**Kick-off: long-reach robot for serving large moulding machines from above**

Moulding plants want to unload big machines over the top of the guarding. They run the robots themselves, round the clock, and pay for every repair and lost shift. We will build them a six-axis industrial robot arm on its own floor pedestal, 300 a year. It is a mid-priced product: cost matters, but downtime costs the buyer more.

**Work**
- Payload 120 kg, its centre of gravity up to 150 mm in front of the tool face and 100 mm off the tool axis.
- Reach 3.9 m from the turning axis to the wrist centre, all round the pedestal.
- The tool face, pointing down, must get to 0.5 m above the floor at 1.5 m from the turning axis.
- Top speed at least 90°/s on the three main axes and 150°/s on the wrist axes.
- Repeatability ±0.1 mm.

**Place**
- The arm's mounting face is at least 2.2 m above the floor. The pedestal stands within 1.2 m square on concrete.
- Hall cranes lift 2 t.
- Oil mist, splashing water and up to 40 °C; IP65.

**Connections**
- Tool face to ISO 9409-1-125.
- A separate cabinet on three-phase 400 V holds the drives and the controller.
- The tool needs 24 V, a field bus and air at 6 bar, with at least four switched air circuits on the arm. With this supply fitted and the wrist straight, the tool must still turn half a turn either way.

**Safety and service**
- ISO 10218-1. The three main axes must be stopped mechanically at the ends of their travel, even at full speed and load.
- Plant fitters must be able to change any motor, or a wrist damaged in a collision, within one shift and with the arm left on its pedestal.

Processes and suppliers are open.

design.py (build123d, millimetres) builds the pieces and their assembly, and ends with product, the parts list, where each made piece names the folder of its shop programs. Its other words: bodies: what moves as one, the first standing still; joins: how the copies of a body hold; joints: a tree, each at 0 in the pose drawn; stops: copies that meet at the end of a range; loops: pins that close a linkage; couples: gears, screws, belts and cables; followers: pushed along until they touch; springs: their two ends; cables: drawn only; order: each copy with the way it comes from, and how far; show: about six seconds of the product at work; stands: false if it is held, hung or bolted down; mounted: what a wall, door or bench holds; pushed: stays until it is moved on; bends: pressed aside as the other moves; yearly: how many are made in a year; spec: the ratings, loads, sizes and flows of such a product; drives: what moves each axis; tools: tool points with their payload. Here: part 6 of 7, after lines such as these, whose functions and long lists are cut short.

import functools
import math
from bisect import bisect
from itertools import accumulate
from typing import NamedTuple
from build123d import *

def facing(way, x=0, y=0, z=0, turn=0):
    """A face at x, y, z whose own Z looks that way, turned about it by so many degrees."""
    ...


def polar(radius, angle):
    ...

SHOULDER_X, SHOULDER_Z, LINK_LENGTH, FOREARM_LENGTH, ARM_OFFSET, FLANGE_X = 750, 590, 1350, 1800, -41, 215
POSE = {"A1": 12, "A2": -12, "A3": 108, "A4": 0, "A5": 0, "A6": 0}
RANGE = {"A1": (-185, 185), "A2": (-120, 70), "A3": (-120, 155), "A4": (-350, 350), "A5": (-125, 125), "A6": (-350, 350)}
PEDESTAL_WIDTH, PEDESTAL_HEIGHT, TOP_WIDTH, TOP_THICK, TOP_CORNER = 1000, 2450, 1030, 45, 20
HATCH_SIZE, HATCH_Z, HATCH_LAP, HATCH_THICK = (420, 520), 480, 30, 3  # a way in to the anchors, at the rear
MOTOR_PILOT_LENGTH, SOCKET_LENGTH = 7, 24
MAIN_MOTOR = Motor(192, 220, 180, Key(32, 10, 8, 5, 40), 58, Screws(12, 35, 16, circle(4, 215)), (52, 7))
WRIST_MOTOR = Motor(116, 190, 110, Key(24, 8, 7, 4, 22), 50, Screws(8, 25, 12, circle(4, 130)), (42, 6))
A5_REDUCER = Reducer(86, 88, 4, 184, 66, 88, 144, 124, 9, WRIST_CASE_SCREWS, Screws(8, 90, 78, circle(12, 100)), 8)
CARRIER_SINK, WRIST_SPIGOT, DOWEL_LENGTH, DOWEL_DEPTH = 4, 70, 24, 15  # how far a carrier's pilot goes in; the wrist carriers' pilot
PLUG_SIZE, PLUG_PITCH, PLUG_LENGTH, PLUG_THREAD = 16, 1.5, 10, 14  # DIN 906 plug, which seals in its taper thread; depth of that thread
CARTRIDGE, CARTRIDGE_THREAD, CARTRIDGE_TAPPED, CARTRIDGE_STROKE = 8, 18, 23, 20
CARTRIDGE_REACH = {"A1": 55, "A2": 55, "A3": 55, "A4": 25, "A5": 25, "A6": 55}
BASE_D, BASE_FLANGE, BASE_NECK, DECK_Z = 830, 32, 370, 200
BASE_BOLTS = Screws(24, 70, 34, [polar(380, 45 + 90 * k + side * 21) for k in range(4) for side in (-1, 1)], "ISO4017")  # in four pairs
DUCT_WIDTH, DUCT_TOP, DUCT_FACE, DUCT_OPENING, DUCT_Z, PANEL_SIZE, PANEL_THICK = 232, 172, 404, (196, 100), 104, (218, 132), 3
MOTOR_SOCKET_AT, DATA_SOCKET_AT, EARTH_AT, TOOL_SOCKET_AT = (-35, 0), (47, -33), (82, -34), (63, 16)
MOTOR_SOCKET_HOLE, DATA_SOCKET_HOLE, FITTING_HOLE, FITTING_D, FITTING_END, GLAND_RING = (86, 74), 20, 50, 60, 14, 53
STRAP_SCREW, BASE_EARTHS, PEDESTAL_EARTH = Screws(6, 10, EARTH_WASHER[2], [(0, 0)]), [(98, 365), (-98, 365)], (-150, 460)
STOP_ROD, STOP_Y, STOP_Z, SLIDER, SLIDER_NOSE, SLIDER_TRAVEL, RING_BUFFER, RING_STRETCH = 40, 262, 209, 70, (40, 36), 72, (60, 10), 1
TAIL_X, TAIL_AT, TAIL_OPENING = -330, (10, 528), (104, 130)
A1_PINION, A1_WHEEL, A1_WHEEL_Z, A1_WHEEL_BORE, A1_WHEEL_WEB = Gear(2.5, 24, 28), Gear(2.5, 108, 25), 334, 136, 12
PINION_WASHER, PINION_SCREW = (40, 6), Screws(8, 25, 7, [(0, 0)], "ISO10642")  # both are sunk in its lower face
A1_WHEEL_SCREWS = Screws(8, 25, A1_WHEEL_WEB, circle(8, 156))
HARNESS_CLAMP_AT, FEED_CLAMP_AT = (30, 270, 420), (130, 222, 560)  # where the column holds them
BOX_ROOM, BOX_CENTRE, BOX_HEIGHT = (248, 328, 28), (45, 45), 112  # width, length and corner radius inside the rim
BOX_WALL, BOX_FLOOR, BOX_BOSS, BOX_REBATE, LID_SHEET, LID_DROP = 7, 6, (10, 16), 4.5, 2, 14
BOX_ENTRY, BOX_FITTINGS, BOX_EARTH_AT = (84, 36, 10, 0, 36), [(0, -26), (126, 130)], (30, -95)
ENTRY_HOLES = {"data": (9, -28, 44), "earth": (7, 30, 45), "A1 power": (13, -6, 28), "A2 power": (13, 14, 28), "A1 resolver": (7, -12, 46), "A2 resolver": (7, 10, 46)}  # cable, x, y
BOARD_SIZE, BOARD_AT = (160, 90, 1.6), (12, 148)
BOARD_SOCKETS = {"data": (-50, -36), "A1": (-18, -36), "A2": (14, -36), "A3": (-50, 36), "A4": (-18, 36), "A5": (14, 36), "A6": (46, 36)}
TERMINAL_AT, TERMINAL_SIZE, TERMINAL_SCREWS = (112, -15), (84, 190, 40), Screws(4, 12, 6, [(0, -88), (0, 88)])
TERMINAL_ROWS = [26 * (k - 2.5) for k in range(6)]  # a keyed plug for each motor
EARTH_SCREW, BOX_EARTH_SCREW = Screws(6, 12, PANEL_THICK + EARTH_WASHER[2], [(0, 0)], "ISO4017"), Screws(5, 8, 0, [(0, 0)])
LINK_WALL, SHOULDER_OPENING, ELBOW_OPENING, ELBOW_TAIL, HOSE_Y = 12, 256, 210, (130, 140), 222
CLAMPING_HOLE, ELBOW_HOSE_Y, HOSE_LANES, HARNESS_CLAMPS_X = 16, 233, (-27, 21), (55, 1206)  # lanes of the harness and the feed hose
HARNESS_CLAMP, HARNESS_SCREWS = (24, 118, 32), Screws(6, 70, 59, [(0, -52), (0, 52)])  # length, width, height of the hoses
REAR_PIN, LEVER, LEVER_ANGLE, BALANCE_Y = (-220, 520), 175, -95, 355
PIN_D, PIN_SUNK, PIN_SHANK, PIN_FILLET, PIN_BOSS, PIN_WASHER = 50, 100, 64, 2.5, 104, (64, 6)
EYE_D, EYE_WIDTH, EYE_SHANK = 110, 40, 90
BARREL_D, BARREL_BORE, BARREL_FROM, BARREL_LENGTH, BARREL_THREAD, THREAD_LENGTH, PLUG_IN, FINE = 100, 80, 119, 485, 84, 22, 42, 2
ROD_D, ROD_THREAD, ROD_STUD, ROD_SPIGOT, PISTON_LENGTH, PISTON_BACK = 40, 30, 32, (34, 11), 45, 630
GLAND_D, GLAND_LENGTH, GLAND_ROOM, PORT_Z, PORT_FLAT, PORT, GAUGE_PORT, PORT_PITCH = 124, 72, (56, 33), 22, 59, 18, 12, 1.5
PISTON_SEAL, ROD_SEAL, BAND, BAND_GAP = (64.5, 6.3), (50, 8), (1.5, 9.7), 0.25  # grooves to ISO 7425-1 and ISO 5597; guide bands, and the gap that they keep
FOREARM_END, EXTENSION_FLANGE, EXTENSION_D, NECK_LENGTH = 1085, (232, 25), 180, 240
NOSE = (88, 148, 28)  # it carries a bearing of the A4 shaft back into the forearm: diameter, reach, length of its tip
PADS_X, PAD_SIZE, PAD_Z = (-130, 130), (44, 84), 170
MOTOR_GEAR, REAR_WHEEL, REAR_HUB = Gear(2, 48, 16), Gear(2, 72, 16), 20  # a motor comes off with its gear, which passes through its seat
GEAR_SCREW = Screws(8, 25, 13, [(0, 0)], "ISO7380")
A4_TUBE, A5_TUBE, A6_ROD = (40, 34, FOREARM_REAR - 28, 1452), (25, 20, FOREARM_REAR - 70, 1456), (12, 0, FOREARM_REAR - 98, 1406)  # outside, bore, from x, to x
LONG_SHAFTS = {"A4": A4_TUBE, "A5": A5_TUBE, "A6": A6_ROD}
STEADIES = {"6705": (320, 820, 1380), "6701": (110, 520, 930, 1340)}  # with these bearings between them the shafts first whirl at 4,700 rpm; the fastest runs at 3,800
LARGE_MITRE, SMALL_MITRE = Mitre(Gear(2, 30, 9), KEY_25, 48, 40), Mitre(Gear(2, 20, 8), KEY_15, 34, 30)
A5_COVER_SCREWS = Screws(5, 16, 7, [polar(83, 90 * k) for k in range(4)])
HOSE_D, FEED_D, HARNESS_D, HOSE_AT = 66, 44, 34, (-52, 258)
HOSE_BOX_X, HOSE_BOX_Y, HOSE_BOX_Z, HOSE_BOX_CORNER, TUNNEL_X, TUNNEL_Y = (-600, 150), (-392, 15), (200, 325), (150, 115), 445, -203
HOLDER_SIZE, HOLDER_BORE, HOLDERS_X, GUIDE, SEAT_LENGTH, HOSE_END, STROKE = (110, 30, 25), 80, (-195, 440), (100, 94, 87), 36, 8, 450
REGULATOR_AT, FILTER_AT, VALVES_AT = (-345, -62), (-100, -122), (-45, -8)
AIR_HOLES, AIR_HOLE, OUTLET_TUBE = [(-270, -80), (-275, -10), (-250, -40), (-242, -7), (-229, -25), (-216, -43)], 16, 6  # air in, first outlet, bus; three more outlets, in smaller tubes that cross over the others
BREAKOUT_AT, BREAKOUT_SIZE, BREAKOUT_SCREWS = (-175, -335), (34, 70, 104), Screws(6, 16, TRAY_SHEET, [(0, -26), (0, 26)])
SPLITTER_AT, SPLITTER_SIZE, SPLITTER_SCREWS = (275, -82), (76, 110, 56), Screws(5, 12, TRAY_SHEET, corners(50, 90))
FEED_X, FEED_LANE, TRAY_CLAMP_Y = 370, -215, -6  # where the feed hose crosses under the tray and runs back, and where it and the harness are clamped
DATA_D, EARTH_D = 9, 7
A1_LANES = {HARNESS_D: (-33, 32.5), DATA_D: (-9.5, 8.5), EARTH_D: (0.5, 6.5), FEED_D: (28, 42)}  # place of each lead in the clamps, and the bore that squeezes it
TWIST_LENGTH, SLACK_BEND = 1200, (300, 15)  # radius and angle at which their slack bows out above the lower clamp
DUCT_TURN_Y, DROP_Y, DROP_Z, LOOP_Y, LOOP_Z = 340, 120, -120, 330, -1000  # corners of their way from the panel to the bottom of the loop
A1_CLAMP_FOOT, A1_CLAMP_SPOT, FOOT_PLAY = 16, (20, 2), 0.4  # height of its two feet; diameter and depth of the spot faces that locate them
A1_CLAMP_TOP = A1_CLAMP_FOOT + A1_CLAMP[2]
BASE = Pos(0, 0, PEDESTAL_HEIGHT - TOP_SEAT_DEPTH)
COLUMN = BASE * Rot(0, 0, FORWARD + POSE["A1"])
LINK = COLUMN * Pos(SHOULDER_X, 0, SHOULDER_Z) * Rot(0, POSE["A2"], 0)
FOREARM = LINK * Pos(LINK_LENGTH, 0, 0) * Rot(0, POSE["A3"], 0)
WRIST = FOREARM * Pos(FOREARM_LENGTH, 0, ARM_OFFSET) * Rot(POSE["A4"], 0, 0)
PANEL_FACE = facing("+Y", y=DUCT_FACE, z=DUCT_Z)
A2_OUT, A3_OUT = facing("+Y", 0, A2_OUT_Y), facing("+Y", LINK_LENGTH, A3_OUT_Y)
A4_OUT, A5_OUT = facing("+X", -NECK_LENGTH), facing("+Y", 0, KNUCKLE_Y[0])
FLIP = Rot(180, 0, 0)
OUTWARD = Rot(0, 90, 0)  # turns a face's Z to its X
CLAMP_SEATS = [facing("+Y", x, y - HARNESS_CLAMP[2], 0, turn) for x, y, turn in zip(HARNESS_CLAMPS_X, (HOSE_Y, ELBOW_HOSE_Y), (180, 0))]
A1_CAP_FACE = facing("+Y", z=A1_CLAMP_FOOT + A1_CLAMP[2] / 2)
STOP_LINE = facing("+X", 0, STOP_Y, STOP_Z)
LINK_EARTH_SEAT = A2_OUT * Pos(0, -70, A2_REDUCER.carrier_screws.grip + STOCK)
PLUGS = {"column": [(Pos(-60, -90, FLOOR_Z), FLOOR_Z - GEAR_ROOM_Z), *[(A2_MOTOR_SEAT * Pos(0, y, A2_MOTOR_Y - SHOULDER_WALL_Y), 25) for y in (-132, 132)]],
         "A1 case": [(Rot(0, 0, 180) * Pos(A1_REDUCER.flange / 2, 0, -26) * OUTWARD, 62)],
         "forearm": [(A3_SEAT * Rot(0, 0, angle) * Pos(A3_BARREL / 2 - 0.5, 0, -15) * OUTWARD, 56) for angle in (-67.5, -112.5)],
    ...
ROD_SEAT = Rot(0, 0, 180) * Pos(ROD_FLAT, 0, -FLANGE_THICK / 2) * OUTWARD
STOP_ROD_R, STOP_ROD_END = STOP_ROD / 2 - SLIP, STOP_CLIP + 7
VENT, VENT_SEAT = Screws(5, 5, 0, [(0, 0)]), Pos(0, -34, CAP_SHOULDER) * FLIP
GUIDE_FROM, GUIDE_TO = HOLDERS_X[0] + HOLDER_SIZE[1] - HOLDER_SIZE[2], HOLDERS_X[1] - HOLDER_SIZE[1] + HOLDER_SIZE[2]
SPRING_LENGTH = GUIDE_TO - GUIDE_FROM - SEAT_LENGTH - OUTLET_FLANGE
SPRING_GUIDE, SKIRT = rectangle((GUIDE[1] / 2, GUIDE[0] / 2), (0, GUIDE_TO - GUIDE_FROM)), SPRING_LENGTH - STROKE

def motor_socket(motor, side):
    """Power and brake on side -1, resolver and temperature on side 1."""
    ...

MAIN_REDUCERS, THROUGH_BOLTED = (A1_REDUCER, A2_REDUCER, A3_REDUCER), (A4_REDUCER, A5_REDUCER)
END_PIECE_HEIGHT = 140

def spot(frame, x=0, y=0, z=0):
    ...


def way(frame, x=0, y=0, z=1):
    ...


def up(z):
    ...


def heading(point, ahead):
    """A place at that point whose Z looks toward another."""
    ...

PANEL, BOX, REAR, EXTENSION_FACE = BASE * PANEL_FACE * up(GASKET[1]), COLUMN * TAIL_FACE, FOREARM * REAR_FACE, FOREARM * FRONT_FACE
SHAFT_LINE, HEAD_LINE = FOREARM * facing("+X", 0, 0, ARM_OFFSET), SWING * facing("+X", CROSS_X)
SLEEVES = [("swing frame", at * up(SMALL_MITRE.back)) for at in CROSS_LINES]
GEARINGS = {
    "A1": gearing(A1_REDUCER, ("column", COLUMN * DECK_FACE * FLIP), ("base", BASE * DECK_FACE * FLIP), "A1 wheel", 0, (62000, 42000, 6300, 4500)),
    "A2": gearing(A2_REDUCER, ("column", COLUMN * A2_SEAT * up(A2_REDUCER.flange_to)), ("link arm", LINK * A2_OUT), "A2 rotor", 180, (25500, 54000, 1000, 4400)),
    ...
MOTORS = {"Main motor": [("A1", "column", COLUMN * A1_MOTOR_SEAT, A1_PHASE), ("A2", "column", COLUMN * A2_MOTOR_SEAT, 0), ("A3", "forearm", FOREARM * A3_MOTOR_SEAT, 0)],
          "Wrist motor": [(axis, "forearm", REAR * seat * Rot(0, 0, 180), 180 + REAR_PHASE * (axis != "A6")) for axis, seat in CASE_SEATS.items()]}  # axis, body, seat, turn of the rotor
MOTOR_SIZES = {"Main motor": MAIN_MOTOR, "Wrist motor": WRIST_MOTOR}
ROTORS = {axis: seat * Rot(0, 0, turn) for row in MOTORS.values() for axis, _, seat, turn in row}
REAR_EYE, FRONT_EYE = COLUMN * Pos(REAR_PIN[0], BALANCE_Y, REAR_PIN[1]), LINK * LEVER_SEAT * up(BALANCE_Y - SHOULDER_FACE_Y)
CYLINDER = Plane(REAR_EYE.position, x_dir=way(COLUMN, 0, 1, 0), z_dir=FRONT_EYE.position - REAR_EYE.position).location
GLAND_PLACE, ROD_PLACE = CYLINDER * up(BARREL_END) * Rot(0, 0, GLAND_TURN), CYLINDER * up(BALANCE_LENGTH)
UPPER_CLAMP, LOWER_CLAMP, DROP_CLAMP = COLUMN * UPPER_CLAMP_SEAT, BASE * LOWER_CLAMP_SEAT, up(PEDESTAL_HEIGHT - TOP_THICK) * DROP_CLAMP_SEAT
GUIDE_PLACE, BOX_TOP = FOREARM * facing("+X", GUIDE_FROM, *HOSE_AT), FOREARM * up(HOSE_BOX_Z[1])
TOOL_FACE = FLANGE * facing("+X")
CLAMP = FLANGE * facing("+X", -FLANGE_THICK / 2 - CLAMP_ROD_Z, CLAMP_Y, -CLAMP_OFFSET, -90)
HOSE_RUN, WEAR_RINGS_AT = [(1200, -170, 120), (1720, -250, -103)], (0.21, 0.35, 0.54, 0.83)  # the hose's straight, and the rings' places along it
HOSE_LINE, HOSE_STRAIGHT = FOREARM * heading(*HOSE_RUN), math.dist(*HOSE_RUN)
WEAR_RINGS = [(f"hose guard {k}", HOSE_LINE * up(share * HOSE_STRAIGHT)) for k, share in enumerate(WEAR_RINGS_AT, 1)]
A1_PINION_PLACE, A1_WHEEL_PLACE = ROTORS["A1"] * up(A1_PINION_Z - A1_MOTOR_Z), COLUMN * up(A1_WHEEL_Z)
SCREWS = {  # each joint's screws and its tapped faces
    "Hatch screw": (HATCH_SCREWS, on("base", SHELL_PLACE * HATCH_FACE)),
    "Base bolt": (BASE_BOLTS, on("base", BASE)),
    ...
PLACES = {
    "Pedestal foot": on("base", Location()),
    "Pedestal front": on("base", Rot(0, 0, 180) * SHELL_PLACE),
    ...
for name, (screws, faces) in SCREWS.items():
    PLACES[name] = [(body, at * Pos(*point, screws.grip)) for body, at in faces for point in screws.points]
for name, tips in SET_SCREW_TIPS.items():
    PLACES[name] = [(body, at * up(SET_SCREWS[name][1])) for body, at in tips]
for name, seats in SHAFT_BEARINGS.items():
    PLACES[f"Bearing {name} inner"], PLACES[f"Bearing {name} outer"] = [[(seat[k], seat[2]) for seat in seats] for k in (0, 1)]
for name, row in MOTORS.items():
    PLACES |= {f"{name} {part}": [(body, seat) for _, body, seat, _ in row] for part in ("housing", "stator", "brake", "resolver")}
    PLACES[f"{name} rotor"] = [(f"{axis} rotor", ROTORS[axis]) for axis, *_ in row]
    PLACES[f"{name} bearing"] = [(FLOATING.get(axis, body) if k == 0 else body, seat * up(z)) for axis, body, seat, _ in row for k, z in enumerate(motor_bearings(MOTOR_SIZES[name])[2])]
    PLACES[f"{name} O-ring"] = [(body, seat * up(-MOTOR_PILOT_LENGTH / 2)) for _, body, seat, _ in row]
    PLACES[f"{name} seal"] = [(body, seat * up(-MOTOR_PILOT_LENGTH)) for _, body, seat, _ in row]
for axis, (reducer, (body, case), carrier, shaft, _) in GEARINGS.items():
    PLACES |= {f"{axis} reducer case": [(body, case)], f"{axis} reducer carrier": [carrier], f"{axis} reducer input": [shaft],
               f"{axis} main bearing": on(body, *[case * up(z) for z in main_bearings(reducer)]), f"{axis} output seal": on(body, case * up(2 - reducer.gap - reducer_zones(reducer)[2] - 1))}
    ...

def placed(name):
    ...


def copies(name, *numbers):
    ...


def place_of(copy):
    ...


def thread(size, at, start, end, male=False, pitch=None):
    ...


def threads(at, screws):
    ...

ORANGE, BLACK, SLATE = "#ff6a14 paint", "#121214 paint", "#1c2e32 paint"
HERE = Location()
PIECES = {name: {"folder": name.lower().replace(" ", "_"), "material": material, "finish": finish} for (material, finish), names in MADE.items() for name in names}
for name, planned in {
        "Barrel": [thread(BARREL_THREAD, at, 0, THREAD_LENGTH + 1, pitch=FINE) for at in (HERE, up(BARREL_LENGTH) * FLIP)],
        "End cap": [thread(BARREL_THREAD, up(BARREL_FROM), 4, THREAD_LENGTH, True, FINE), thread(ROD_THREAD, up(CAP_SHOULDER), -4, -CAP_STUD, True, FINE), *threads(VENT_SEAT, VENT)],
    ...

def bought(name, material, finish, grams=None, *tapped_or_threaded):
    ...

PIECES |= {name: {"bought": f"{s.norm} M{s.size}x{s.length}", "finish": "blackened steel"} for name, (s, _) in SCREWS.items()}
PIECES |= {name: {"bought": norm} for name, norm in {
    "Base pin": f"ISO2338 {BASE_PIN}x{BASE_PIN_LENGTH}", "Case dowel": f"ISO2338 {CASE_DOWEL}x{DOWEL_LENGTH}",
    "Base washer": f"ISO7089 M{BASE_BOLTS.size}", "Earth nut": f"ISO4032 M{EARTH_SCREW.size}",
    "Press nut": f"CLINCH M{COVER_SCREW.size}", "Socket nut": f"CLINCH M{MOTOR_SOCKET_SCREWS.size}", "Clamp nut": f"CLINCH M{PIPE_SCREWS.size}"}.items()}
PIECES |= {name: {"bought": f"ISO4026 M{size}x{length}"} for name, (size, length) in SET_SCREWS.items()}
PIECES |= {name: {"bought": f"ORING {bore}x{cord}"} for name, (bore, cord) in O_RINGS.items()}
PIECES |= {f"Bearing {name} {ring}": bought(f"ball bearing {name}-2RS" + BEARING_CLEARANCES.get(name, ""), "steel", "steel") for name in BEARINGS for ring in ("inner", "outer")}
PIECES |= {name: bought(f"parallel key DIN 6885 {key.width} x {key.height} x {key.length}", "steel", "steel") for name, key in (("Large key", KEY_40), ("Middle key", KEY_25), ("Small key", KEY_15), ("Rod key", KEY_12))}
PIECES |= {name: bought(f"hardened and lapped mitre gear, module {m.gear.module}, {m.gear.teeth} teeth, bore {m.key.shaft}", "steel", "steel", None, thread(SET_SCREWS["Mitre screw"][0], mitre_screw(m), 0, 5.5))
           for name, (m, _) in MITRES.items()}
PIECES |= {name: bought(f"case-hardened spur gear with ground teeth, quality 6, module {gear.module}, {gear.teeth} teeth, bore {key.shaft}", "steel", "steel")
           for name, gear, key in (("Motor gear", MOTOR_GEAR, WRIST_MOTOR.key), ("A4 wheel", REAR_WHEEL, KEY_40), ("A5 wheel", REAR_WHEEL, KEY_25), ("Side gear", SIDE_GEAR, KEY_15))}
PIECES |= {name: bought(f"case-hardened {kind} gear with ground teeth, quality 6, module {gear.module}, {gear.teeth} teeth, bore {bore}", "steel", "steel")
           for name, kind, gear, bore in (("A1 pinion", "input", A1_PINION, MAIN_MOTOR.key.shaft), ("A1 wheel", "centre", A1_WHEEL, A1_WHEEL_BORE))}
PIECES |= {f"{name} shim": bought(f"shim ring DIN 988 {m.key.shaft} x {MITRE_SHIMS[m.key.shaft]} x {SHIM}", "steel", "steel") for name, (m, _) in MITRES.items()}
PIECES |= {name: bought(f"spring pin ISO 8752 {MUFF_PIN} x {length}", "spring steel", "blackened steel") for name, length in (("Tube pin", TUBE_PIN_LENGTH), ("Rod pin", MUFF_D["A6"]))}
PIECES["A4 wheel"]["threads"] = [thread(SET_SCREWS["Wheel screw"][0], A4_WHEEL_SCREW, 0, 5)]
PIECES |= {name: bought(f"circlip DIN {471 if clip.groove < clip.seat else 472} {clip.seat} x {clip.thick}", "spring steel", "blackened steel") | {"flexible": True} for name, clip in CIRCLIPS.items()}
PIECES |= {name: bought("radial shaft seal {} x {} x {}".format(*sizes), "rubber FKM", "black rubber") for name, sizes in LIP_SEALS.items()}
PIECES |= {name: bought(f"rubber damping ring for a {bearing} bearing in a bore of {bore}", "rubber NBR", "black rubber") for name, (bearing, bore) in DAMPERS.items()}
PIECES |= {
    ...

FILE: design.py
    "Oil plug": bought("magnetic taper plug DIN 906 M16 x 1.5", "steel", "zinc steel", 12, thread(PLUG_SIZE, HERE, 0, -PLUG_LENGTH, True, PLUG_PITCH)),
    **{name: bought(f"gauge cartridge M{CARTRIDGE} with sprung pin, reach {reach}, stroke {CARTRIDGE_STROKE}", "stainless steel 303", "steel", None, thread(CARTRIDGE, HERE, 0, -CARTRIDGE_THREAD, True))
       for name, reach in (("Zeroing cartridge", CARTRIDGE_REACH["A1"]), ("Wrist cartridge", CARTRIDGE_REACH["A4"]))},
    "Rod end": bought("hydraulic rod end with plain bearing, bore 50, M30 x 2", "steel", BLACK, 2700, thread(ROD_THREAD, up(EYE_SHANK), 0, -ROD_STUD - 4, pitch=FINE)),
    "Accumulator": bought("diaphragm accumulator 2.8 l, 250 bar, nitrogen", "steel", BLACK, 8200, thread(PORT, HERE, 0, -14, True, PORT_PITCH)),
    "Pressure gauge": bought("pressure gauge 250 bar with filling valve, taper thread", "stainless steel 304", "steel", 200, thread(GAUGE_PORT, HERE, 0, -12, True, PORT_PITCH)),
    "Safety valve": bought("safety valve, set to 180 bar, taper thread", "steel", "zinc steel", 200, thread(GAUGE_PORT, HERE, 0, -12, True, PORT_PITCH)),
    "Breather": bought(f"sintered breather filter M{VENT.size}", "bronze", "bronze", None, thread(VENT.size, HERE, 0, -VENT.length, True)),
    "Piston seal": bought(f"polyurethane piston seal {BARREL_BORE} x {PISTON_SEAL[0]} x {PISTON_SEAL[1]}, 400 bar", "TPU", "black rubber"),
    "Rod seal": bought(f"polyurethane rod seal {ROD_D} x {ROD_SEAL[0]} x {ROD_SEAL[1]}, 400 bar", "TPU", "black rubber"),
    **{name: bought(f"guide band {BAND[0]} x {BAND[1]} for {d}, cut from bronze-filled tape", "PTFE", "grey plastic") | {"flexible": True} for name, d in (("Piston band", BARREL_BORE), ("Rod band", ROD_D))},
    "Bellows": bought("rod bellows 56 x 73, 55 to 410 long", "rubber NBR", "black rubber", 150),
    "Coupling": bought("keyed clamp coupling 24 / 12", "steel", "steel", 440),
    "Splitter": bought("harness junction box with eight glands", "PA6", "black plastic", 450, *threads(HERE, SPLITTER_SCREWS)),
    "Regulator": bought("air pressure regulator with gauge, 10 bar", "aluminium", "#55585e paint", 900),
    "Air filter": bought("in-line air filter, 10 bar", "aluminium", "#8a949c paint", 600),
    "Valve terminal": bought("valve terminal, five 5/2 valves, 24 V 5 W", "aluminium", "#8c8486 paint", 1100),
    "Wear ring": bought("hose wear ring 66 x 92", "PA6", "black plastic", 110),
    "End piece": bought("ball-joint hose end piece 66", "PA6", "black plastic", 650)}
for name, rating, grams in (("Main motor", "5.5 kW at 3000 rpm, 30 Nm 24 A at standstill, 75 Nm 60 A peak", (9000, 8000, 2400, 500, 6100)),
                            ("Wrist motor", "2.5 kW at 4000 rpm, 8 Nm 7 A at standstill, 17 Nm 15 A peak", (3400, 2800, 750, 200, 2200))):
    unit = f"AC servo motor 400 V {rating}, 4500 rpm at most, with 24 V brake, resolver and oil-tight shaft seal"
    PIECES |= {f"{name} {part}": bought(unit, material, finish, mass) for part, material, finish, mass in zip(
        ("housing", "stator", "brake", "resolver", "rotor"), ("aluminium", "steel", "steel", "steel", "steel"), (BLACK, "copper", "steel", "steel", "steel"), grams)}
    PIECES[f"{name} bearing"] = bought(unit, "steel", "steel")
    PIECES[f"{name} O-ring"] = bought(unit, "rubber NBR", "black rubber")
    PIECES[f"{name} seal"] = bought(unit, "rubber FKM", "black rubber")
PIECES["Main motor rotor"]["threads"] = threads(up(-MAIN_MOTOR.shaft_length) * FLIP, PINION_SCREW)
PIECES["Wrist motor rotor"]["threads"] = threads(up(-WRIST_MOTOR.shaft_length) * FLIP, GEAR_SCREW)
for axis, g in GEARINGS.items():
    unit = f"cycloidal reducer {g.reducer.flange} x {g.reducer.length}, {g.reducer.ratio}:1" + ", sealed and greased" * (g.reducer not in MAIN_REDUCERS)
    PIECES |= {f"{axis} {part}": bought(unit, "steel", ORANGE if part == "reducer case" else "steel", mass) for part, mass in zip(("reducer case", "reducer carrier", "reducer input", "main bearing"), g.grams)}
    PIECES |= {name: bought(unit, "rubber NBR", "black rubber") for name in (f"{axis} output seal", *[f"{axis} {part} O-ring" for part in ("case", "carrier", "inner", "cover")]) if name in PLACES}
    if g.reducer not in THROUGH_BOLTED:
        PIECES[f"{axis} reducer carrier"]["threads"] = threads(HERE, g.reducer.carrier_screws)
PIECES["A1 reducer input"]["threads"] = threads(up(DECK_Z - A1_WHEEL_Z) * FLIP, A1_WHEEL_SCREWS)
PIECES["A1 reducer case"]["threads"] = [thread(PLUG_SIZE, at, 0, -PLUG_THREAD, pitch=PLUG_PITCH) for at, _ in PLUGS["A1 case"]]
PIECES["A5 reducer case"]["threads"] = threads(up(-A5_REDUCER.length) * FLIP, A5_COVER_SCREWS)

BODIES = {}
for name, row in PLACES.items():
    for copy, (body, _) in zip(copies(name), row):
        BODIES.setdefault(body, []).append(copy)

WELDS = [("Pedestal front-1", "Pedestal rear-1"), ("Pedestal bar-1", "Pedestal front-1"),
         *[(shell, plate) for shell in ("Pedestal front-1", "Pedestal rear-1") for plate in ("Pedestal foot-1", "Pedestal top-1")]]
PRESSED = {  # the copies of a piece, each with what it is pressed into or onto
    "Base pin": ["Pedestal top-1"], "Sword pin": ["Pedestal top-1"], "Guide tube": ["A1 reducer carrier-1"], "Guide seal": ["Column-1"], "Input seal": ["Forearm-1"], "Cable entry": ["Board box-1"],
    "Socket nut": ["Connector panel-1"] * 4, "Press nut": ["Hose tray-1"] * 10 + ["Hose cover-1"] * 15, "Pivot pin": ["Column-1", "Link arm-1"], "Zeroing pin": ["Tool flange-1"],
    "Clamp nut": ["Hose tray-1"] * 4, "Slot guard": ["Hose tray-1"], "Ring buffer": ["Stop rod-1"] * 2, "Buffer": copies("Shoulder cup") + copies("Elbow cup"),
    **{f"{axis} muff": [f"{axis} shaft-1"] for axis in LONG_SHAFTS}, "Tube pin": copies("A4 muff", 1, 1) + copies("A5 muff", 1, 1), "Rod pin": ["A6 shaft-1"],
    # The round dowels have their own oversize
    "Main dowel": [f"A{k} reducer carrier-1" for k in (1, 2, 3)], "Wrist dowel": [f"A{k} reducer carrier-1" for k in (4, 5, 6)], "Case dowel": ["Forearm-1"], "Case sword pin": ["Forearm-1"],
    "A4 seal": ["Forearm-1"], "A5 seal": ["A4 shaft-1"], "A6 seal": ["A5 shaft-1"], "Stub seal": ["A5 stub-1"], "Neck seal": ["A4 reducer carrier-1"], "Swing seal": ["Wrist neck-1"],
    "Large damper": ["A4 shaft-1"] * len(STEADIES["6705"]), "Small damper": ["A5 shaft-1"] * len(STEADIES["6701"]),
    "Bearing 6008 outer": ["Forearm-1"], "Bearing 6005 inner": ["A5 stub-1"], "Bearing 6005 outer": ["Wrist neck-1", "Wrist neck-1", "Gear case-1"],
    "Bearing 6201 inner": ["A6 stub-1"], "Bearing 6201 outer": ["Neck cap-1"],
    "Bearing 6202 inner": copies("Cross shaft", 1, 1, 2, 2), "Bearing 6910 outer": ["Wrist neck-1"],
    "Large mitre": ["A5 stub-1", "A5 reducer input-1"], "First mitre": ["A6 stub-1"], "Small mitre": [*copies("Cross shaft"), "A6 reducer input-1"],
    "Neck cap": ["Wrist neck-1"],
    "Bellows": ["Rod end-2"]}
GLUED = [(copy, shaft) for rings, shaft in (  # with retaining compound
    (copies("Bearing 6008 inner"), "A4 shaft-1"), (copies("Bearing 6705 inner"), "A5 shaft-1"), (copies("Bearing 6701 inner", 1, 2, 3, 4), "A6 shaft-1"),
    (["Bearing 6005 inner-2"], "A5 stub-1"), (["Bearing 6701 inner-5"], "A6 stub-1"),
    (copies("Bearing 6202 outer", 1, 2), "Bearing sleeve-1"), (copies("Bearing 6202 outer", 3, 4), "Bearing sleeve-2")) for copy in rings]
JOINS = [[*pair, "weld"] for pair in WELDS] + [[*pair, "glue"] for pair in GLUED] + [
    [copy, other, "press"] for name, others in PRESSED.items() for copy, other in zip(copies(name), others)] + [
    ["Coupling-1", "A6 shaft-1", "clamp"], ["Coupling-1", "Wrist motor rotor-3", "clamp"]]


def hinge(name, carried_by, at, moves=None, **more):
    return {"name": name, "type": "hinge", "on": carried_by, "moves": moves or name, "at": spot(at), "axis": way(at), **more}


def balance_at(a2):
    """Length and slope of the counterbalance at that angle of A2."""
    x, z = polar(LEVER, -LEVER_ANGLE - a2)
    x, z = SHOULDER_X + x - REAR_PIN[0], SHOULDER_Z + z - REAR_PIN[1]
    return math.hypot(x, z), math.degrees(math.atan2(z, x))


BALANCE_STROKE, BALANCE_SWING = [[min(row) - now - 1, max(row) - now + 1] for row, now in zip(zip(*map(balance_at, range(*RANGE["A2"]))), balance_at(POSE["A2"]))]
LINKS = ["base", "column", "link arm", "forearm", "neck", "swing frame", "flange"]
AXES = {"A1": COLUMN * up(DECK_Z), "A2": LINK * A2_OUT, "A3": LINK * A3_OUT, "A4": WRIST * A4_OUT, "A5": WRIST * facing("+Y"), "A6": TOOL_FACE}
# The controller limits every axis. A degree beyond the ranges of A1, A2, A3 and A5 stand buffers, which bear the drive's peak torque; after a hit at speed they and their cups are renewed
# With the hose fitted, the program keeps the hose's holder clear of the forearm, and the twist of A4 and A6 together within one turn either way:
# three quarters with A5 bent by 30 degrees, a half at 60, and a quarter over all of A5. The return pays out enough for that, 1,900 mm from the outlet
JOINTS = [hinge(axis, LINKS[k], at, LINKS[k + 1], range=[end - POSE[axis] for end in RANGE[axis]]) for k, (axis, at) in enumerate(AXES.items())] + [
    hinge("A1 wheel", "column", A1_WHEEL_PLACE), hinge("A1 rotor", "column", A1_PINION_PLACE), hinge("A2 rotor", "column", ROTORS["A2"] * FLIP), hinge("A3 rotor", "forearm", ROTORS["A3"] * FLIP),
    hinge("A4 shaft", "forearm", REAR * FLIP), hinge("A4 rotor", "forearm", ROTORS["A4"] * FLIP),
    hinge("A5 input", "neck", WRIST * A5_OUT), hinge("A5 shaft", "neck", WRIST * facing("+X", -LARGE_MITRE.back)),
    hinge("A5 rotor with A4", "forearm", ROTORS["A5"] * FLIP), hinge("A5 rotor", "A5 rotor with A4", ROTORS["A5"] * FLIP),
    hinge("A6 input", "swing frame", HEAD_LINE * up(SMALL_MITRE.back)), hinge("second cross shaft", "swing frame", SLEEVES[1][1]), hinge("first cross shaft", "swing frame", SLEEVES[0][1]),
    hinge("A6 rotor with A5", "neck", ROTORS["A6"] * FLIP), hinge("A6 rotor", "A6 rotor with A5", ROTORS["A6"] * FLIP),
    *[hinge(body, "forearm", at, slack=True) for body, at in WEAR_RINGS],  # the rings sit in folds of the hose and travel with it
    hinge("cylinder", "column", REAR_EYE * facing("-Y"), range=[round(v) for v in BALANCE_SWING]),
    {"name": "stop slider", "type": "slide", "on": "base", "moves": "stop slider", "at": spot(BASE * STOP_LINE), "axis": way(BASE * STOP_LINE), "range": [-SLIDER_TRAVEL, SLIDER_TRAVEL]},
    {"name": "piston rod", "type": "slide", "on": "cylinder", "moves": "piston rod", "at": spot(GLAND_PLACE), "axis": way(CYLINDER), "range": [round(v) for v in BALANCE_STROKE]},
    {"name": "spring seat", "type": "slide", "on": "forearm", "moves": "spring seat", "at": spot(GUIDE_PLACE), "axis": way(GUIDE_PLACE), "range": [0, STROKE]}]
REAR_RATIO = -REAR_WHEEL.teeth / MOTOR_GEAR.teeth
COUPLES = [{"follows": g.shaft[0], "drive": axis, "ratio": g.reducer.ratio * (-1 if axis == "A3" else 1), "between": [f"{axis} reducer input-1", f"{axis} reducer {'case' if axis == 'A5' else 'carrier'}-1"], "unit": True} for axis, g in GEARINGS.items()] + [
    {"follows": follows, "drive": drive, "ratio": ratio, "between": list(pair)} for follows, drive, ratio, *pair in (
        ("A1 rotor", "A1 wheel", -A1_WHEEL.teeth / A1_PINION.teeth, "A1 pinion-1", "A1 wheel-1"),
        ("A4 rotor", "A4 shaft", REAR_RATIO, "Motor gear-1", "A4 wheel-1"),
        ("A5 shaft", "A5 input", -1, "Large mitre-1", "Large mitre-2"),
        ("A5 rotor", "A5 shaft", REAR_RATIO, "Motor gear-2", "A5 wheel-1"),
        ("A5 rotor with A4", "A4", REAR_RATIO, "Motor gear-2", "A5 wheel-1"),
        ("A6 rotor with A5", "A5", -1, "First mitre-1", "Small mitre-1"),
        ("second cross shaft", "A6 input", -1, "Small mitre-2", "Small mitre-3"),
        ("first cross shaft", "second cross shaft", -1, "Side gear-1", "Side gear-2"),
        ("A6 rotor", "first cross shaft", -1, "First mitre-1", "Small mitre-1"))]
# Rated torque is what the motor holds for good at standstill, times the ratio, less 15% in the reducer and 2 to 3% in each gear pair; for A1, A3 and A6 the reducer allows less
# Top speed lasts a second or so, with up to 4,200 rpm and 316 V of back voltage at a main motor, and 3,900 rpm and 267 V at a wrist motor; its power limits the mean of a cycle
RATINGS = {"A1": (4000, 9000, 105), "A2": (6400, 16000, 100), "A3": (4600, 10000, 107), "A4": (850, 1800, 180), "A5": (830, 1800, 170), "A6": (500, 1100, 220)}  # rated, peak, speed
COUPLED = {"A5": {"with": "A4"}, "A6": {"with": "A4"}}  # the A6 motor also turns with A5
DRIVES = [{"joint": axis, "by": [f"{name} stator-{k}", f"{name} rotor-{k}"], **dict(zip(("rated", "peak", "speed"), RATINGS[axis])), "brake": True, **COUPLED.get(axis, {})}
          for name, row in MOTORS.items() for k, (axis, *_) in enumerate(row, 1)]


# ---- Cables

def laid_on(body, *runs):
    """The corners of a cable's way on one body; a run is a frame and points in it."""
    return body, [Vector(*spot(frame, *point)) for frame, *points in runs for point in points]


def cable(diameter, finish, *stretches):
    """A cable that bends at a little over three diameters round its corners, and hangs free from one body to the next."""
    through = []
    for body, points in stretches:
        if isinstance(points, Location):
            through.append([body, spot(points), way(points)])
            continue
        ways = [(b - a).normalized() for a, b in zip(points, points[1:])]
        marks = [(points[0], ways[0])]
        for corner, u, v in zip(points[1:], ways, ways[1:]):
            angle, radius = math.radians(u.get_angle(v)), 3.15 * diameter
            start, side, count = corner - u * radius * math.tan(angle / 2), (v - u * u.dot(v)).normalized(), math.ceil(angle / 0.6)
            marks += [(start + u * radius * math.sin(a) + side * radius * (1 - math.cos(a)), u * math.cos(a) + side * math.sin(a)) for a in (angle * k / count for k in range(count + 1))]
        marks.append((points[-1], ways[-1]))
        through += [[body, [round(c, 2) for c in p], [round(c, 4) for c in w]] for k, (p, w) in enumerate(marks) if k == 0 or (p - marks[k - 1][0]).length > 2]
    return {"d": diameter, "finish": finish, "through": through}


def lead(axis, side, length):
    """The last run of a cable, straight into a motor's socket."""
    name, seat = next((name, seat) for name, row in MOTORS.items() for each_axis, _, seat, _ in row if each_axis == axis)
    return seat * motor_socket(MOTOR_SIZES[name], side), *[(0, 0, SOCKET_LENGTH + z) for z in sorted({length, 0}, reverse=True)]


def through_a1(diameter, start, top, *onward):
    """From the panel along the duct, round the loop in the pedestal and up the axis; the lead turns off at that height in the column."""
    (across, _, high), lane, (radius, angle) = (PANEL_FACE * Pos(*start)).position, A1_LANES[diameter][0], SLACK_BEND
    loop = [(across, DUCT_TURN_Y, high), (lane, DROP_Y, max(high, DUCT_Z)), (lane, DROP_Y, DROP_Z), (lane, LOOP_Y, LOOP_Z), (lane, 0, LOOP_Z)]
    bow = LOWER_CLAMP * Pos(lane, -radius, A1_CLAMP_TOP) * Rot(angle, 0, 0) * Pos(0, radius)
    return (laid_on("base", (PANEL, start), (BASE, *loop), (LOWER_CLAMP, (lane, 0, A1_CLAMP_TOP))), ("base", bow),
            laid_on("column", (UPPER_CLAMP, (lane, 0, A1_CLAMP_FOOT)), (COLUMN, (0, lane, top)), *onward))


def entry(name, *heights):
    return [(*ENTRY_HOLES[name][1:], z) for z in heights]


def plugged(name, high):
    """Down to a socket of the resolver board."""
    return [(BOARD_AT[0] + BOARD_SOCKETS[name][0], BOARD_AT[1] + BOARD_SOCKETS[name][1], z) for z in (high, BOARD_TOP)]


def in_link(z, y, turn, out):
    """Through the link arm and its two clamps, and out at the elbow; half way it changes lanes, at that y."""
    return laid_on("link arm", (LINK, (HARNESS_CLAMPS_X[0] - HARNESS_CLAMP[0] / 2, HOSE_Y, -z), (250, HOSE_Y, -z), (480, y, -z), (880, y, z), (1120, ELBOW_HOSE_Y, z), (turn, ELBOW_HOSE_Y, z), out))


def terminal(x, row, *heights):
    return [(x, TERMINAL_AT[1] + TERMINAL_ROWS[row], z) for z in heights]


def branch(lane, hole, z=-36):
    """From the feed hose's clamp, under the cover, to a grommet."""
    x, y = BREAKOUT_AT[0] + lane * (AIR_D + 1), BREAKOUT_AT[1] + BREAKOUT_SIZE[1] / 2
    return [(x, y, z), (x, y + 30, z), (*hole, z)]


HOSE, POWER, SIGNAL, EARTH, AIR = "black rubber", "#e8641e plastic", "#2f8f4e plastic", "#b8c420 plastic", "#c8d0d8 plastic"
POWER_D, WRIST_POWER_D, SIGNAL_D, AIR_D = 13, 10, 7, 10
TERMINALS, BOARD_TOP, HEADROOM = BOX_BOSS[1] + TERMINAL_SIZE[2] - 8, BOX_BOSS[1] + BOARD_SIZE[2], BOX_HEIGHT - 12
U_TURN = (-570, BREAKOUT_AT[1])  # the U travels forward by half the stroke, and stays behind the breakout and the guide
UNDER_TRAY, UNDER_RAIL = HOSE_BOX_Z[0] - HARNESS_CLAMP[2], PAD_Z - HARNESS_CLAMP[2]
STRAP_ENDS = [at * up(STRAP_SCREW.grip + STRAP_SCREW.size) for _, at in SCREWS["Strap screw"][1]]
SPLITTER_END = SPLITTER_AT[0] - SPLITTER_SIZE[0] / 2

# Rails, all from the cabinet, which is left out and holds the drives, the brake outputs and the two-channel stop circuit that cuts them:
#   motor power   six drives, 3 x 400 V, 60 A peak for A1 to A3 and 15 A for A4 to A6: motor socket, harness, terminal block, one cable to each motor;
#                 each of these has six cores and a plug of its own on the block: three phases, earth, and two for the brake
#   brakes        24 V, 1.5 A each from the drive's brake output: two cores in each motor cable
#   electronics   24 V, 1 A: data socket, data cable, resolver board
#   resolvers     7 V rms at 8 kHz from the resolver board's 24 V stage, 30 mA each; the board also reads each motor's temperature sensor: one cable to each motor
#   earth         the motor socket's earth contact, and 10 mm2 from the earth bolt to the box, to the base and from there to the pedestal;
#                 the harness carries it on to the link arm, and each motor cable to its motor
#   tool          24 V, 2 A, field bus and air at 6 bar: conduit gland in the panel, feed hose, its clamp in the tray, valve terminal, tool hose, end piece
# The harness and the hoses are each drawn as one cable. Four of the five valves have an outlet tube to the tool
# Harness, data cable, earth lead and feed hose are torsion-rated robot lines in polyurethane jackets, for 360 degrees a metre either way. A1 twists them by 154 degrees a metre at most
# Each is marked for the upper and the lower clamp of A1 with 6 mm of slack, which it takes up as the four wind round each other; they are greased in the guide tube
# Between the clamps on the column and in the shoulder the harness has 890 mm and the feed hose 950; A2 at -120 takes the most, 840 and 915
CABLES = [
    cable(HARNESS_D, HOSE, *through_a1(HARNESS_D, (*MOTOR_SOCKET_AT, PANEL_THICK - 20), TAIL_AT[1] - BOX_FITTINGS[0][1],
                                       (BOX, (*BOX_FITTINGS[0], -120), (*BOX_FITTINGS[0], FITTING_END)))),
    cable(DATA_D, SIGNAL, *through_a1(DATA_D, (*DATA_SOCKET_AT, PANEL_THICK - 14), 460,
                                      (COLUMN, (-200, -18, 460)), (BOX, *entry("data", -50, 70), *plugged("data", 70)))),
    cable(EARTH_D, EARTH, *through_a1(EARTH_D, (*EARTH_AT, EARTH_SCREW.grip - EARTH_SCREW.length), 460,
                                      (BOX, *entry("earth", -80, 45), (*BOX_EARTH_AT, 45), (*BOX_EARTH_AT, BOX_BOSS[1] + 5)))),
    cable(EARTH_D, EARTH, laid_on("base", (placed("Earth bolt")[0], (0, 0, 4), (0, 0, 30), (BASE_EARTHS[0][0] - EARTH_AT[0], -65, 30)), (STRAP_ENDS[0], (0, 0, 26), (0, 0, 0)))),
    cable(EARTH_D, EARTH, laid_on("base", (STRAP_ENDS[1], (0, 0, 0), (0, 0, 40)), (STRAP_ENDS[2], (0, 0, 170), (0, 0, 0)))),
    cable(EARTH_D, EARTH, laid_on("link arm", (LINK * CLAMP_SEATS[0], (HARNESS_CLAMP[0] / 2, 51, 22)), (LINK * LINK_EARTH_SEAT, (0, 0, 44), (0, 0, 5)))),
    *[cable(POWER_D, POWER, laid_on("column", (BOX, (0, BOX_FITTINGS[0][1] + y, FITTING_END), (0, BOX_FITTINGS[0][1] + y, HEADROOM), *terminal(112, row, HEADROOM, TERMINALS)))) for row, y in enumerate((-8, 8))],
    cable(POWER_D, POWER, laid_on("column", (BOX, *terminal(112, 3, TERMINALS, HEADROOM), *entry("A1 power", HEADROOM, -60)), (COLUMN, (-80, -120, 530)), lead("A1", -1, 52))),
    cable(POWER_D, POWER, laid_on("column", (BOX, *terminal(112, 4, TERMINALS, HEADROOM), *entry("A2 power", HEADROOM, -60)), (COLUMN, (-80, -100, 490), (100, -170, 480), (300, -185, 500)), lead("A2", -1, 160))),
    cable(SIGNAL_D, SIGNAL, laid_on("column", (BOX, *plugged("A1", 50)[::-1], *entry("A1 resolver", 50, -60)), (COLUMN, (-80, -135, 500), (120, -180, 520)), lead("A1", 1, 45))),
    cable(SIGNAL_D, SIGNAL, laid_on("column", (BOX, *plugged("A2", 50)[::-1], *entry("A2 resolver", 50, -60)), (COLUMN, (-80, -100, 470), (100, -170, 460), (300, -190, 480)), lead("A2", 1, 160))),
    cable(POWER_D, POWER, laid_on("column", (BOX, *terminal(136, 2, TERMINALS, HEADROOM), (132, BOX_FITTINGS[1][1], HEADROOM), (132, BOX_FITTINGS[1][1], FITTING_END)))),
    *[cable(SIGNAL_D, SIGNAL, laid_on("column", (BOX, *plugged(axis, high)[::-1], (114, BOX_FITTINGS[1][1] + y, high), (114, BOX_FITTINGS[1][1] + y, FITTING_END))))
      for axis, y, high in (("A3", -12, 74), ("A4", -4, 64), ("A5", 4, 54), ("A6", 12, 44))],
    cable(HARNESS_D, HOSE,
          laid_on("column", (BOX, (*BOX_FITTINGS[1], FITTING_END), (*BOX_FITTINGS[1], -90)), (COLUMN, (-70, *HARNESS_CLAMP_AT[1:]), (190, *HARNESS_CLAMP_AT[1:]), (340, 228, 690), (520, HOSE_Y, 690))),
          in_link(HOSE_LANES[0], 184, 1312, (1325, 330, -28)),
          laid_on("forearm", (FOREARM, (140, 428, 8), (202, 426, 20), (270, 300, 76), (SPLITTER_AT[0], 40, UNDER_TRAY), (SPLITTER_AT[0], SPLITTER_AT[1] + SPLITTER_SIZE[1] / 2, UNDER_TRAY)))),
    cable(FEED_D, HOSE, *through_a1(FEED_D, (*TOOL_SOCKET_AT, PANEL_THICK - FITTING_END), 800,
                                    (COLUMN, (*FEED_CLAMP_AT[:2], 800), (*FEED_CLAMP_AT[:2], 360), (395, HOSE_Y, 360), (425, HOSE_Y, 640), (558, HOSE_Y, 630))),
          in_link(HOSE_LANES[1], 230, 1340, (1360, 385, 0)),
          laid_on("forearm", (FOREARM, (170, 550, 40), (245, 535, 75), (350, 390, 135), (FEED_X, 200, UNDER_TRAY), (FEED_X, -50, UNDER_TRAY), (FEED_X, FEED_LANE, UNDER_RAIL), (52, FEED_LANE, UNDER_RAIL),
                              (-92, U_TURN[1], HOSE_AT[1]), (*U_TURN, HOSE_AT[1]), (U_TURN[0], *HOSE_AT), (-380, *HOSE_AT))),
          laid_on("spring seat", (GUIDE_PLACE, (0, 0, 0), (0, 0, HOSE_END)))),
    cable(HOSE_D, HOSE, laid_on("spring seat", (GUIDE_PLACE, (0, 0, HOSE_END), (0, 0, SEAT_LENGTH))),
          laid_on("forearm", (FOREARM, (GUIDE_TO - 100, *HOSE_AT), (540, *HOSE_AT), HOSE_RUN[0]), (HOSE_LINE, (0, 0, 60))), *WEAR_RINGS,
          laid_on("flange", (CLAMP * FLIP, (0, 0, END_PIECE_HEIGHT), (0, 0, 60)))),
    *[cable(d, HOSE, laid_on("forearm", (FOREARM, (SPLITTER_END, y, 160), (185, y, 160), (165, -234, 23 * side)), lead("A3", side, 0)))
      for d, side, y in ((POWER_D, -1, -108), (SIGNAL_D, 1, -126))],
    *[cable(d, HOSE, laid_on("forearm", (FOREARM, (SPLITTER_END, y, z), (-160, y, z), (-250, y - 55, z - 15)), lead(axis, side, -22 - y + 5 * side)))
      for axis, y in (("A5", -63), ("A6", -76), ("A4", -89)) for d, side, z in ((WRIST_POWER_D, -1, 153), (SIGNAL_D, 1, 163))],
    *[cable(AIR_D, AIR, laid_on("forearm", (BOX_TOP, *line))) for line in (
        [*branch(-1, AIR_HOLES[0]), (*AIR_HOLES[0], 36), (REGULATOR_AT[0] + 36, AIR_HOLES[0][1], 36)],
        [(REGULATOR_AT[0] + 36, -30, 50), (-270, -30, 54), (-270, FILTER_AT[1], 64), (FILTER_AT[0] - 125, FILTER_AT[1], 64)],
        [(FILTER_AT[0] + 125, FILTER_AT[1], 64), (62, FILTER_AT[1], 64), (62, VALVES_AT[1], 30), (VALVES_AT[0] + 64, VALVES_AT[1], 30)],
        [*branch(0, AIR_HOLES[1]), (*AIR_HOLES[1], 40), (VALVES_AT[0] - 64, AIR_HOLES[1][1], 40)])],
    *[cable(OUTLET_TUBE, AIR, laid_on("forearm", (BOX_TOP, *branch(lane, hole, -24), (*hole, 26), (VALVES_AT[0] - 64, hole[1], 26)))) for lane, hole in zip((-1, 0, 1), AIR_HOLES[3:])],
    cable(AIR_D, SIGNAL, laid_on("forearm", (BOX_TOP, *branch(1, AIR_HOLES[2]), (*AIR_HOLES[2], 40), (VALVES_AT[0] - 64, AIR_HOLES[2][1], 40))))]


# ---- Order of assembly

def put(names, travel, along=None):
    """One step. The copies come from the side that the Z of a place looks to, or from the other if the travel is negative; that place is the first copy's own, if none is named."""
    names = [copy for name in ([names] if isinstance(names, str) else names) for copy in (copies(name) if name in PLACES else [name])]
    return {"put": names, "from": way(along or place_of(names[0]), z=math.copysign(1, travel)), "travel": abs(travel)}


def each(name, travel, *numbers):
    return [put(copy, travel) for copy in copies(name, *numbers)]


def drive_in(name, *faces):
    """A step for the screws of each tapped face."""
    screws, count = SCREWS[name][0], len(SCREWS[name][0].points)
    return [put(copies(name, *range(k * count + 1, (k + 1) * count + 1)), screws.length + 5) for k in faces or range(len(SCREWS[name][1]))]


def slid(copy, lift, along, reach):
    """A step for a copy that comes in from the side, from where along looks, and then drops into its place."""
    return {"put": [copy], "path": [[lift * v for v in way(place_of(copy))], [reach * v for v in way(along)]]}


def ring_in(name, lift, centre, reach):
    """A step for each copy on a circle that something overhangs."""
    return [slid(copy, lift, heading(centre.position, centre.position + Plane(centre).x_dir * (at := Plane(centre).to_local_coords(place_of(copy).position)).X + Plane(centre).y_dir * at.Y), reach) for copy in copies(name)]


def built(name, travel, along, *steps):
    """A group that is built on the bench, and the step that brings it."""
    return [{"group": name, "steps": flat(steps)}, put(f"@{name}", travel, along)]


def flat(steps):
    return [step for item in steps for step in (item if isinstance(item, list) else [item])]


def bearing(name, number, travel):
    return put([f"Bearing {name} inner-{number}", f"Bearing {name} outer-{number}"], travel)


def motor_parts(name, number, travel):
    return put([f"{name} {part}-{number}" for part in ("housing", "stator", "brake", "resolver", "rotor", "O-ring", "seal")] + copies(f"{name} bearing", 2 * number - 1, 2 * number), travel)


def reducer_parts(axis):
    parts = [f"{axis} {part}" for part in ("reducer case", "reducer carrier", "reducer input", "main bearing", "output seal", "case O-ring", "carrier O-ring", "inner O-ring", "cover O-ring")]
    number = int(axis[1]) - 1
    return [put([name for name in parts if name in PLACES and name != "A3 reducer input"], 50), put(f"{'Main' if number < 3 else 'Wrist'} dowel-{number % 3 + 1}", DOWEL_LENGTH)]


def with_ring(name, ring, k, before=0):
    """A fitting that comes with its O-ring on."""
    return built(f"{name.lower()} {k}", 20, place_of(f"{name}-{k}"), put(f"{name}-{k}", 20), put(f"{ring}-{k + before}", 20))


def cross_shaft(k):
    """A cross shaft in its sleeve, with its mitre gear. Each bearing is pressed on by its inner ring; the side gear follows when the sleeve is screwed down."""
    return [put(f"Sleeve shim-{k}", 40),
            *built(f"cross shaft {k}", 110, AXES["A5"], put(f"Cross shaft-{k}", 50), put(f"Small key-{2 * k - 1}", 10), put(f"Small mitre-{k}", -30), put(f"Mitre screw-{k + 3}", 10),
                   put(f"Small mitre shim-{k}", 90), bearing("6202", 2 * k - 1, 90), put(f"Bearing sleeve-{k}", 90), bearing("6202", 2 * k, 40), put(f"Small key-{2 * k}", 10),
                   put(f"Sleeve O-ring-{k}", -70)),
            *drive_in("Sleeve screw", k - 1)]


def sprung_in(name):
    """A split band or an elastic ring, which is opened or folded to go into its place."""
    return [{"put": [copy], "in_place": "opened"} for copy in copies(name)]


def steadies(name, start):
    """The bearings that slide onto a long shaft from its rear end, the farthest first."""
    return [bearing(name, k, start - x - 10) for k, x in enumerate(STEADIES[name], 1)][::-1]


def by_hatch(k):
    """A cable clamp that is brought in through the hatch and screwed down, and then its cap."""
    at = place_of(f"Cable clamp-{k}")
    out = [[0, LOOP_Y - at.position.Y, 0], [0, 0, HATCH_Z - at.position.Z], [0, PEDESTAL_WIDTH / 2, 0]]
    lift, draw = ([50 * v for v in way(face)] for face in (at, at * A1_CAP_FACE))
    return [{"put": copies(name)[count * (k - 1):count * k], "path": [*first, *out]} for name, count, first in (
        ("Cable clamp", 1, [lift]), ("Cable clamp screw", 2, [lift]), ("Cable clamp cap", 1, [draw, lift]), ("Clamp cap screw", 2, [draw, lift]))]


def wrist_motor(k):
    """A motor that comes with its gear on."""
    return built(f"wrist motor {k}", 80, REAR, motor_parts("Wrist motor", k, 50), put(f"Motor gear-{k}", -60, REAR), put(f"Gear washer-{k}", 20), drive_in("Gear screw", k - 1))


ORDER = flat([
    put("Pedestal foot", 50), put("Pedestal front", -520), put("Pedestal bar", 100, PANEL), put("Pedestal rear", -520), put("Pedestal top", 50), put(["Base pin", "Sword pin"], 30),
    built("turntable", 60, BASE,
          put("Column", 50), put("Guide seal", -80), each("Oil plug", 300, 2, 3),
          built("A1 reducer", -210, BASE, reducer_parts("A1"), put("A1 wheel", 20), drive_in("A1 wheel screw"), put("Oil plug-4", 12),
                built("guide tube", -210, BASE, put("Guide tube", 50), put("Guide O-ring", 200))),
          drive_in("A1 case screw"), put("Base", -70), drive_in("A1 carrier screw")),
    ring_in("Base washer", 10, BASE, 700), ring_in("Base bolt", BASE_BOLTS.length + 5, BASE, 700),
    put("Turret cup", 200, PANEL), put(["Stop slider", "Ring buffer"], 200, PANEL), put("Stop rod", 2 * STOP_ROD_END), put("Circlip 40-3", -10), put("Circlip 40-4", 10), put("Panel gasket", 10),
    built("panel", 40, PANEL, put("Connector panel", 10), put("Socket nut", 5), put("Motor socket", 30), drive_in("Socket screw"), put("Data socket", 20), put("Data socket nut", 20),
          with_ring("Conduit fitting", "Gland O-ring", 1), put("Fitting nut-1", 20), put("Earth washer-1", 10), drive_in("Earth bolt"), put("Earth nut", 15)),
    drive_in("Panel screw"), each("Earth washer", 10, 2, 3, 4), drive_in("Strap screw"),
    built("A1 motor", 440, BASE, motor_parts("Main motor", 1, 50), put("A1 pinion", -60), put("Pinion washer", 15), drive_in("Pinion screw")), drive_in("Main motor screw", 0),
    built("A2 reducer", 60, AXES["A2"], reducer_parts("A2")), drive_in("A2 case screw"), each("Shoulder cup", 15), drive_in("Cup screw", 0, 1), each("Buffer", 10, 1, 2),
    built("link arm", 130, AXES["A2"], put("Link arm", 50), put("Pivot pin-2", PIN_SUNK + 5)), drive_in("A2 carrier screw"),
    motor_parts("Main motor", 2, 300), drive_in("Main motor screw", 1),
    built("forearm", -120, AXES["A3"], put("Forearm", 50), put(["Case dowel", "Case sword pin"], 20), put("Input seal", 30),
          built("A3 reducer", 150, AXES["A3"], reducer_parts("A3")), drive_in("A3 case screw"), each("Elbow cup", 15), drive_in("Cup screw", 2, 3), each("Buffer", 10, 3, 4)),
    drive_in("A3 carrier screw"),
    built("A3 motor", -250, AXES["A3"], motor_parts("Main motor", 3, 50), put("A3 reducer input", 60), put("Input washer", 40), drive_in("Input screw")), drive_in("Main motor screw", 2),
    built("extension", FOREARM_END - A6_ROD[2] + 10, SHAFT_LINE, put("Extension", 50), bearing("6008", 2, 30), put("Circlip 68-2", 10), put("Extension O-ring", -NOSE[1]),
          built("A4 shaft", 1850, SHAFT_LINE, put("A4 shaft", 50), put("A4 muff", 30), each("Tube pin", 10, 1, 2),
                built("A5 shaft", -1700, SHAFT_LINE, put("A5 shaft", 50), put("A5 muff", 30), each("Tube pin", 10, 3, 4), steadies("6705", A5_TUBE[2]), sprung_in("Large damper"),
                      built("A6 shaft", -1700, SHAFT_LINE, put("A6 shaft", 50), put("A6 muff", 30), put("Rod pin", 20), steadies("6701", A6_ROD[2]), sprung_in("Small damper")), put("A6 seal", -40)),
                put("A5 seal", -80)),
          put("Circlip 40-2", -130)),
    put("Extension washer", 10), drive_in("Extension screw"),
    bearing("6008", 1, 130), put("Circlip 68-1", 120), put("Circlip 40-1", -120), put("A4 seal", 110), put("Large key", 10), put("A4 wheel", -100), put("Wheel screw", 70),
    put("Circlip 25-2", -75), put("Middle key-1", 10), put("A5 wheel", 75), put("Rod key-1", 10), put("Case gasket", 100),
    built("gear case", 100, REAR, put("Gear case", 50), bearing("6005", 3, -70), put("Circlip 47", 60)),
    put("Case washer", 10), drive_in("Gear case screw"), put("Circlip 25-1", -90), wrist_motor(1), wrist_motor(2),
    built("A6 motor", 80, REAR, motor_parts("Wrist motor", 3, 50), put("Coupling", -35)), drive_in("Wrist motor screw"),
    built("wrist", 170, SHAFT_LINE,
          put("Wrist neck", 50), bearing("6005", 1, 130), bearing("6005", 2, 25), bearing("6910", 1, 30), put("Swing seal", 15),
          built("A5 stub", 420, SHAFT_LINE, put("A5 stub", 50), put("Middle key-2", 10), put("Large mitre-1", -30), put("Mitre screw-1", 10), put("Large mitre shim-1", 300)),
          built("A6 stub", 470, SHAFT_LINE, put("A6 stub", 50), put("Rod key-2", 10), put("First mitre", 40), put("Mitre screw-3", 10), put("First mitre shim", 20)),
          built("neck cap", 40, SHAFT_LINE, put("Neck cap", 20), bearing("6201", 1, -15)),
          built("A4 reducer", -170, SHAFT_LINE, reducer_parts("A4"), put("Neck seal", 15)), drive_in("A4 carrier screw"),
          bearing("6701", 5, -70), put("Stub seal", -70),
          built("swing frame", 180, SHAFT_LINE, put("Swing frame", 50), each("Wrist buffer", 15)),
          built("A5 reducer", -110, AXES["A5"], reducer_parts("A5"), put("Large mitre shim-2", -30), put("Middle key-3", 10), put("Large mitre-2", -30), put("Mitre screw-2", 10)),
          # The trunnion centres the swing frame on the neck before the reducer's case is screwed tight, within the play of its pilot
          drive_in("A5 carrier screw"), cross_shaft(1), drive_in("A5 case screw"), cross_shaft(2), each("Side gear", -30), put("Circlip 15", 10),
          built("A6 reducer", 70, TOOL_FACE, reducer_parts("A6"), put("Small mitre shim-3", -25), put("Small key-5", 10), put("Small mitre-3", -25), put("Mitre screw-6", 10)), drive_in("A6 case screw"),
          put("Tool flange", 20), drive_in("A6 carrier screw"), put("Zeroing pin", 15),
          put("A5 cover", 15), drive_in("A5 cover screw"), put("Side gasket", 15), put("Side cover", 15), drive_in("Side cover screw")),
    ring_in("A4 case screw", 48, AXES["A4"], 150),
    slid("Oil plug-1", 30, COLUMN * heading((0, 0, 0), (1, 1, 4)), 420), each("Oil plug", 12, *range(5, 12)),
    put(["Column clamp", "Feed clamp-1"], 20), drive_in("Pipe screw", 0, 1), put("Harness clamp", 120), drive_in("Harness screw"), drive_in("Earth screw", 1), put("Shoulder cover", 15), drive_in("Shoulder cover screw"),
    each("Zeroing cartridge", 65), each("Wrist cartridge", 35), put("Pivot pin-1", PIN_SUNK + 5),
    built("counterbalance", 60, AXES["A2"],
          put("Barrel", 50),
          built("piston", 450, CYLINDER, put("Piston rod", 50), put("Spigot O-ring", -45), put("Piston", -50), sprung_in("Piston seal"), sprung_in("Piston band")),
          built("gland", 290, CYLINDER, put("Gland", 50), put("Bore seal-2", 15), sprung_in("Rod band"), sprung_in("Rod seal")),
          built("end cap", -50, CYLINDER, put("End cap", 50), put("Bore seal-1", 15), put("Breather", 10)),
          put("Bellows", 270), put("Eye nut", -50), each("Rod end", -50), *[with_ring("Accumulator", "Port O-ring", k) for k in (1, 2)], put("Pressure gauge", 20), put("Safety valve", 20)),
    put("Pin washer", 10), drive_in("Pin screw"),
    built("board box", 40, BOX, put("Board box", 20), put("Cable entry", 15), *[with_ring("Cable gland", "Gland O-ring", k, 1) for k in (1, 2)], each("Fitting nut", 20, 2, 3)),
    put("Box washer", 120), drive_in("Box screw"), put("Terminal block", 110), drive_in("Terminal screw"), drive_in("Earth screw", 0), put("Resolver board", 110), drive_in("Board screw"),
    built("upper clamp", 300, BASE, put("Cable clamp-1", 20), put("Cable clamp cap-1", 20, UPPER_CLAMP * A1_CAP_FACE), drive_in("Clamp cap screw", 0)), drive_in("Cable clamp screw", 0),
    by_hatch(3), by_hatch(2), put("Hatch", 20), drive_in("Hatch screw"),
    put("Lid gasket", 10), put("Box lid", 40), drive_in("Lid screw"),
    put("Hose rail-1", 20), built("front rail", 80, FOREARM, put("Hose rail-2", 20), put("Feed clamp-3", 20), drive_in("Pipe screw", 4)), drive_in("Rail screw"),
    built("hose tray", 70, FOREARM, put("Hose tray", 20), each("Press nut", 5, *range(1, 11)), put("Clamp nut", 5), sprung_in("Slot guard"), put("Splitter", -20), drive_in("Splitter screw"),
          put(["Elbow clamp", "Feed clamp-2"], 20), drive_in("Pipe screw", 2, 3), put("Breakout", -30), drive_in("Breakout screw"),
          built("hose return", 50, FOREARM, put("Spring guide", 50), put("Spring seat", -60), put("Return spring", SPRING_LENGTH + 30), put("Outlet ring", SKIRT + 30), each("Guide holder", -50)),
          drive_in("Holder screw")),
    drive_in("Tray screw"), built("hose cover", 130, FOREARM, put("Hose cover", 20), put(copies("Press nut", *range(11, 26)), 5), drive_in("Top screw")), put("Tunnel cover", 130), drive_in("Cover screw"),
    put("Valve frame", 20), drive_in("Frame screw"), put(["Grommet", "Outlet grommet"], 10), put(["Regulator", "Air filter", "Valve terminal"], 110), drive_in("Unit screw"),
    put("Holder rod", 20, TOOL_FACE * ROD_SEAT), drive_in("Rod screw"), put("Hose clamp", 160, TOOL_FACE * ROD_SEAT), put("End piece", 45), put("Set screw", 15), put("End screw", 20),
    put("Wear ring", 60, HOSE_LINE * OUTWARD)])
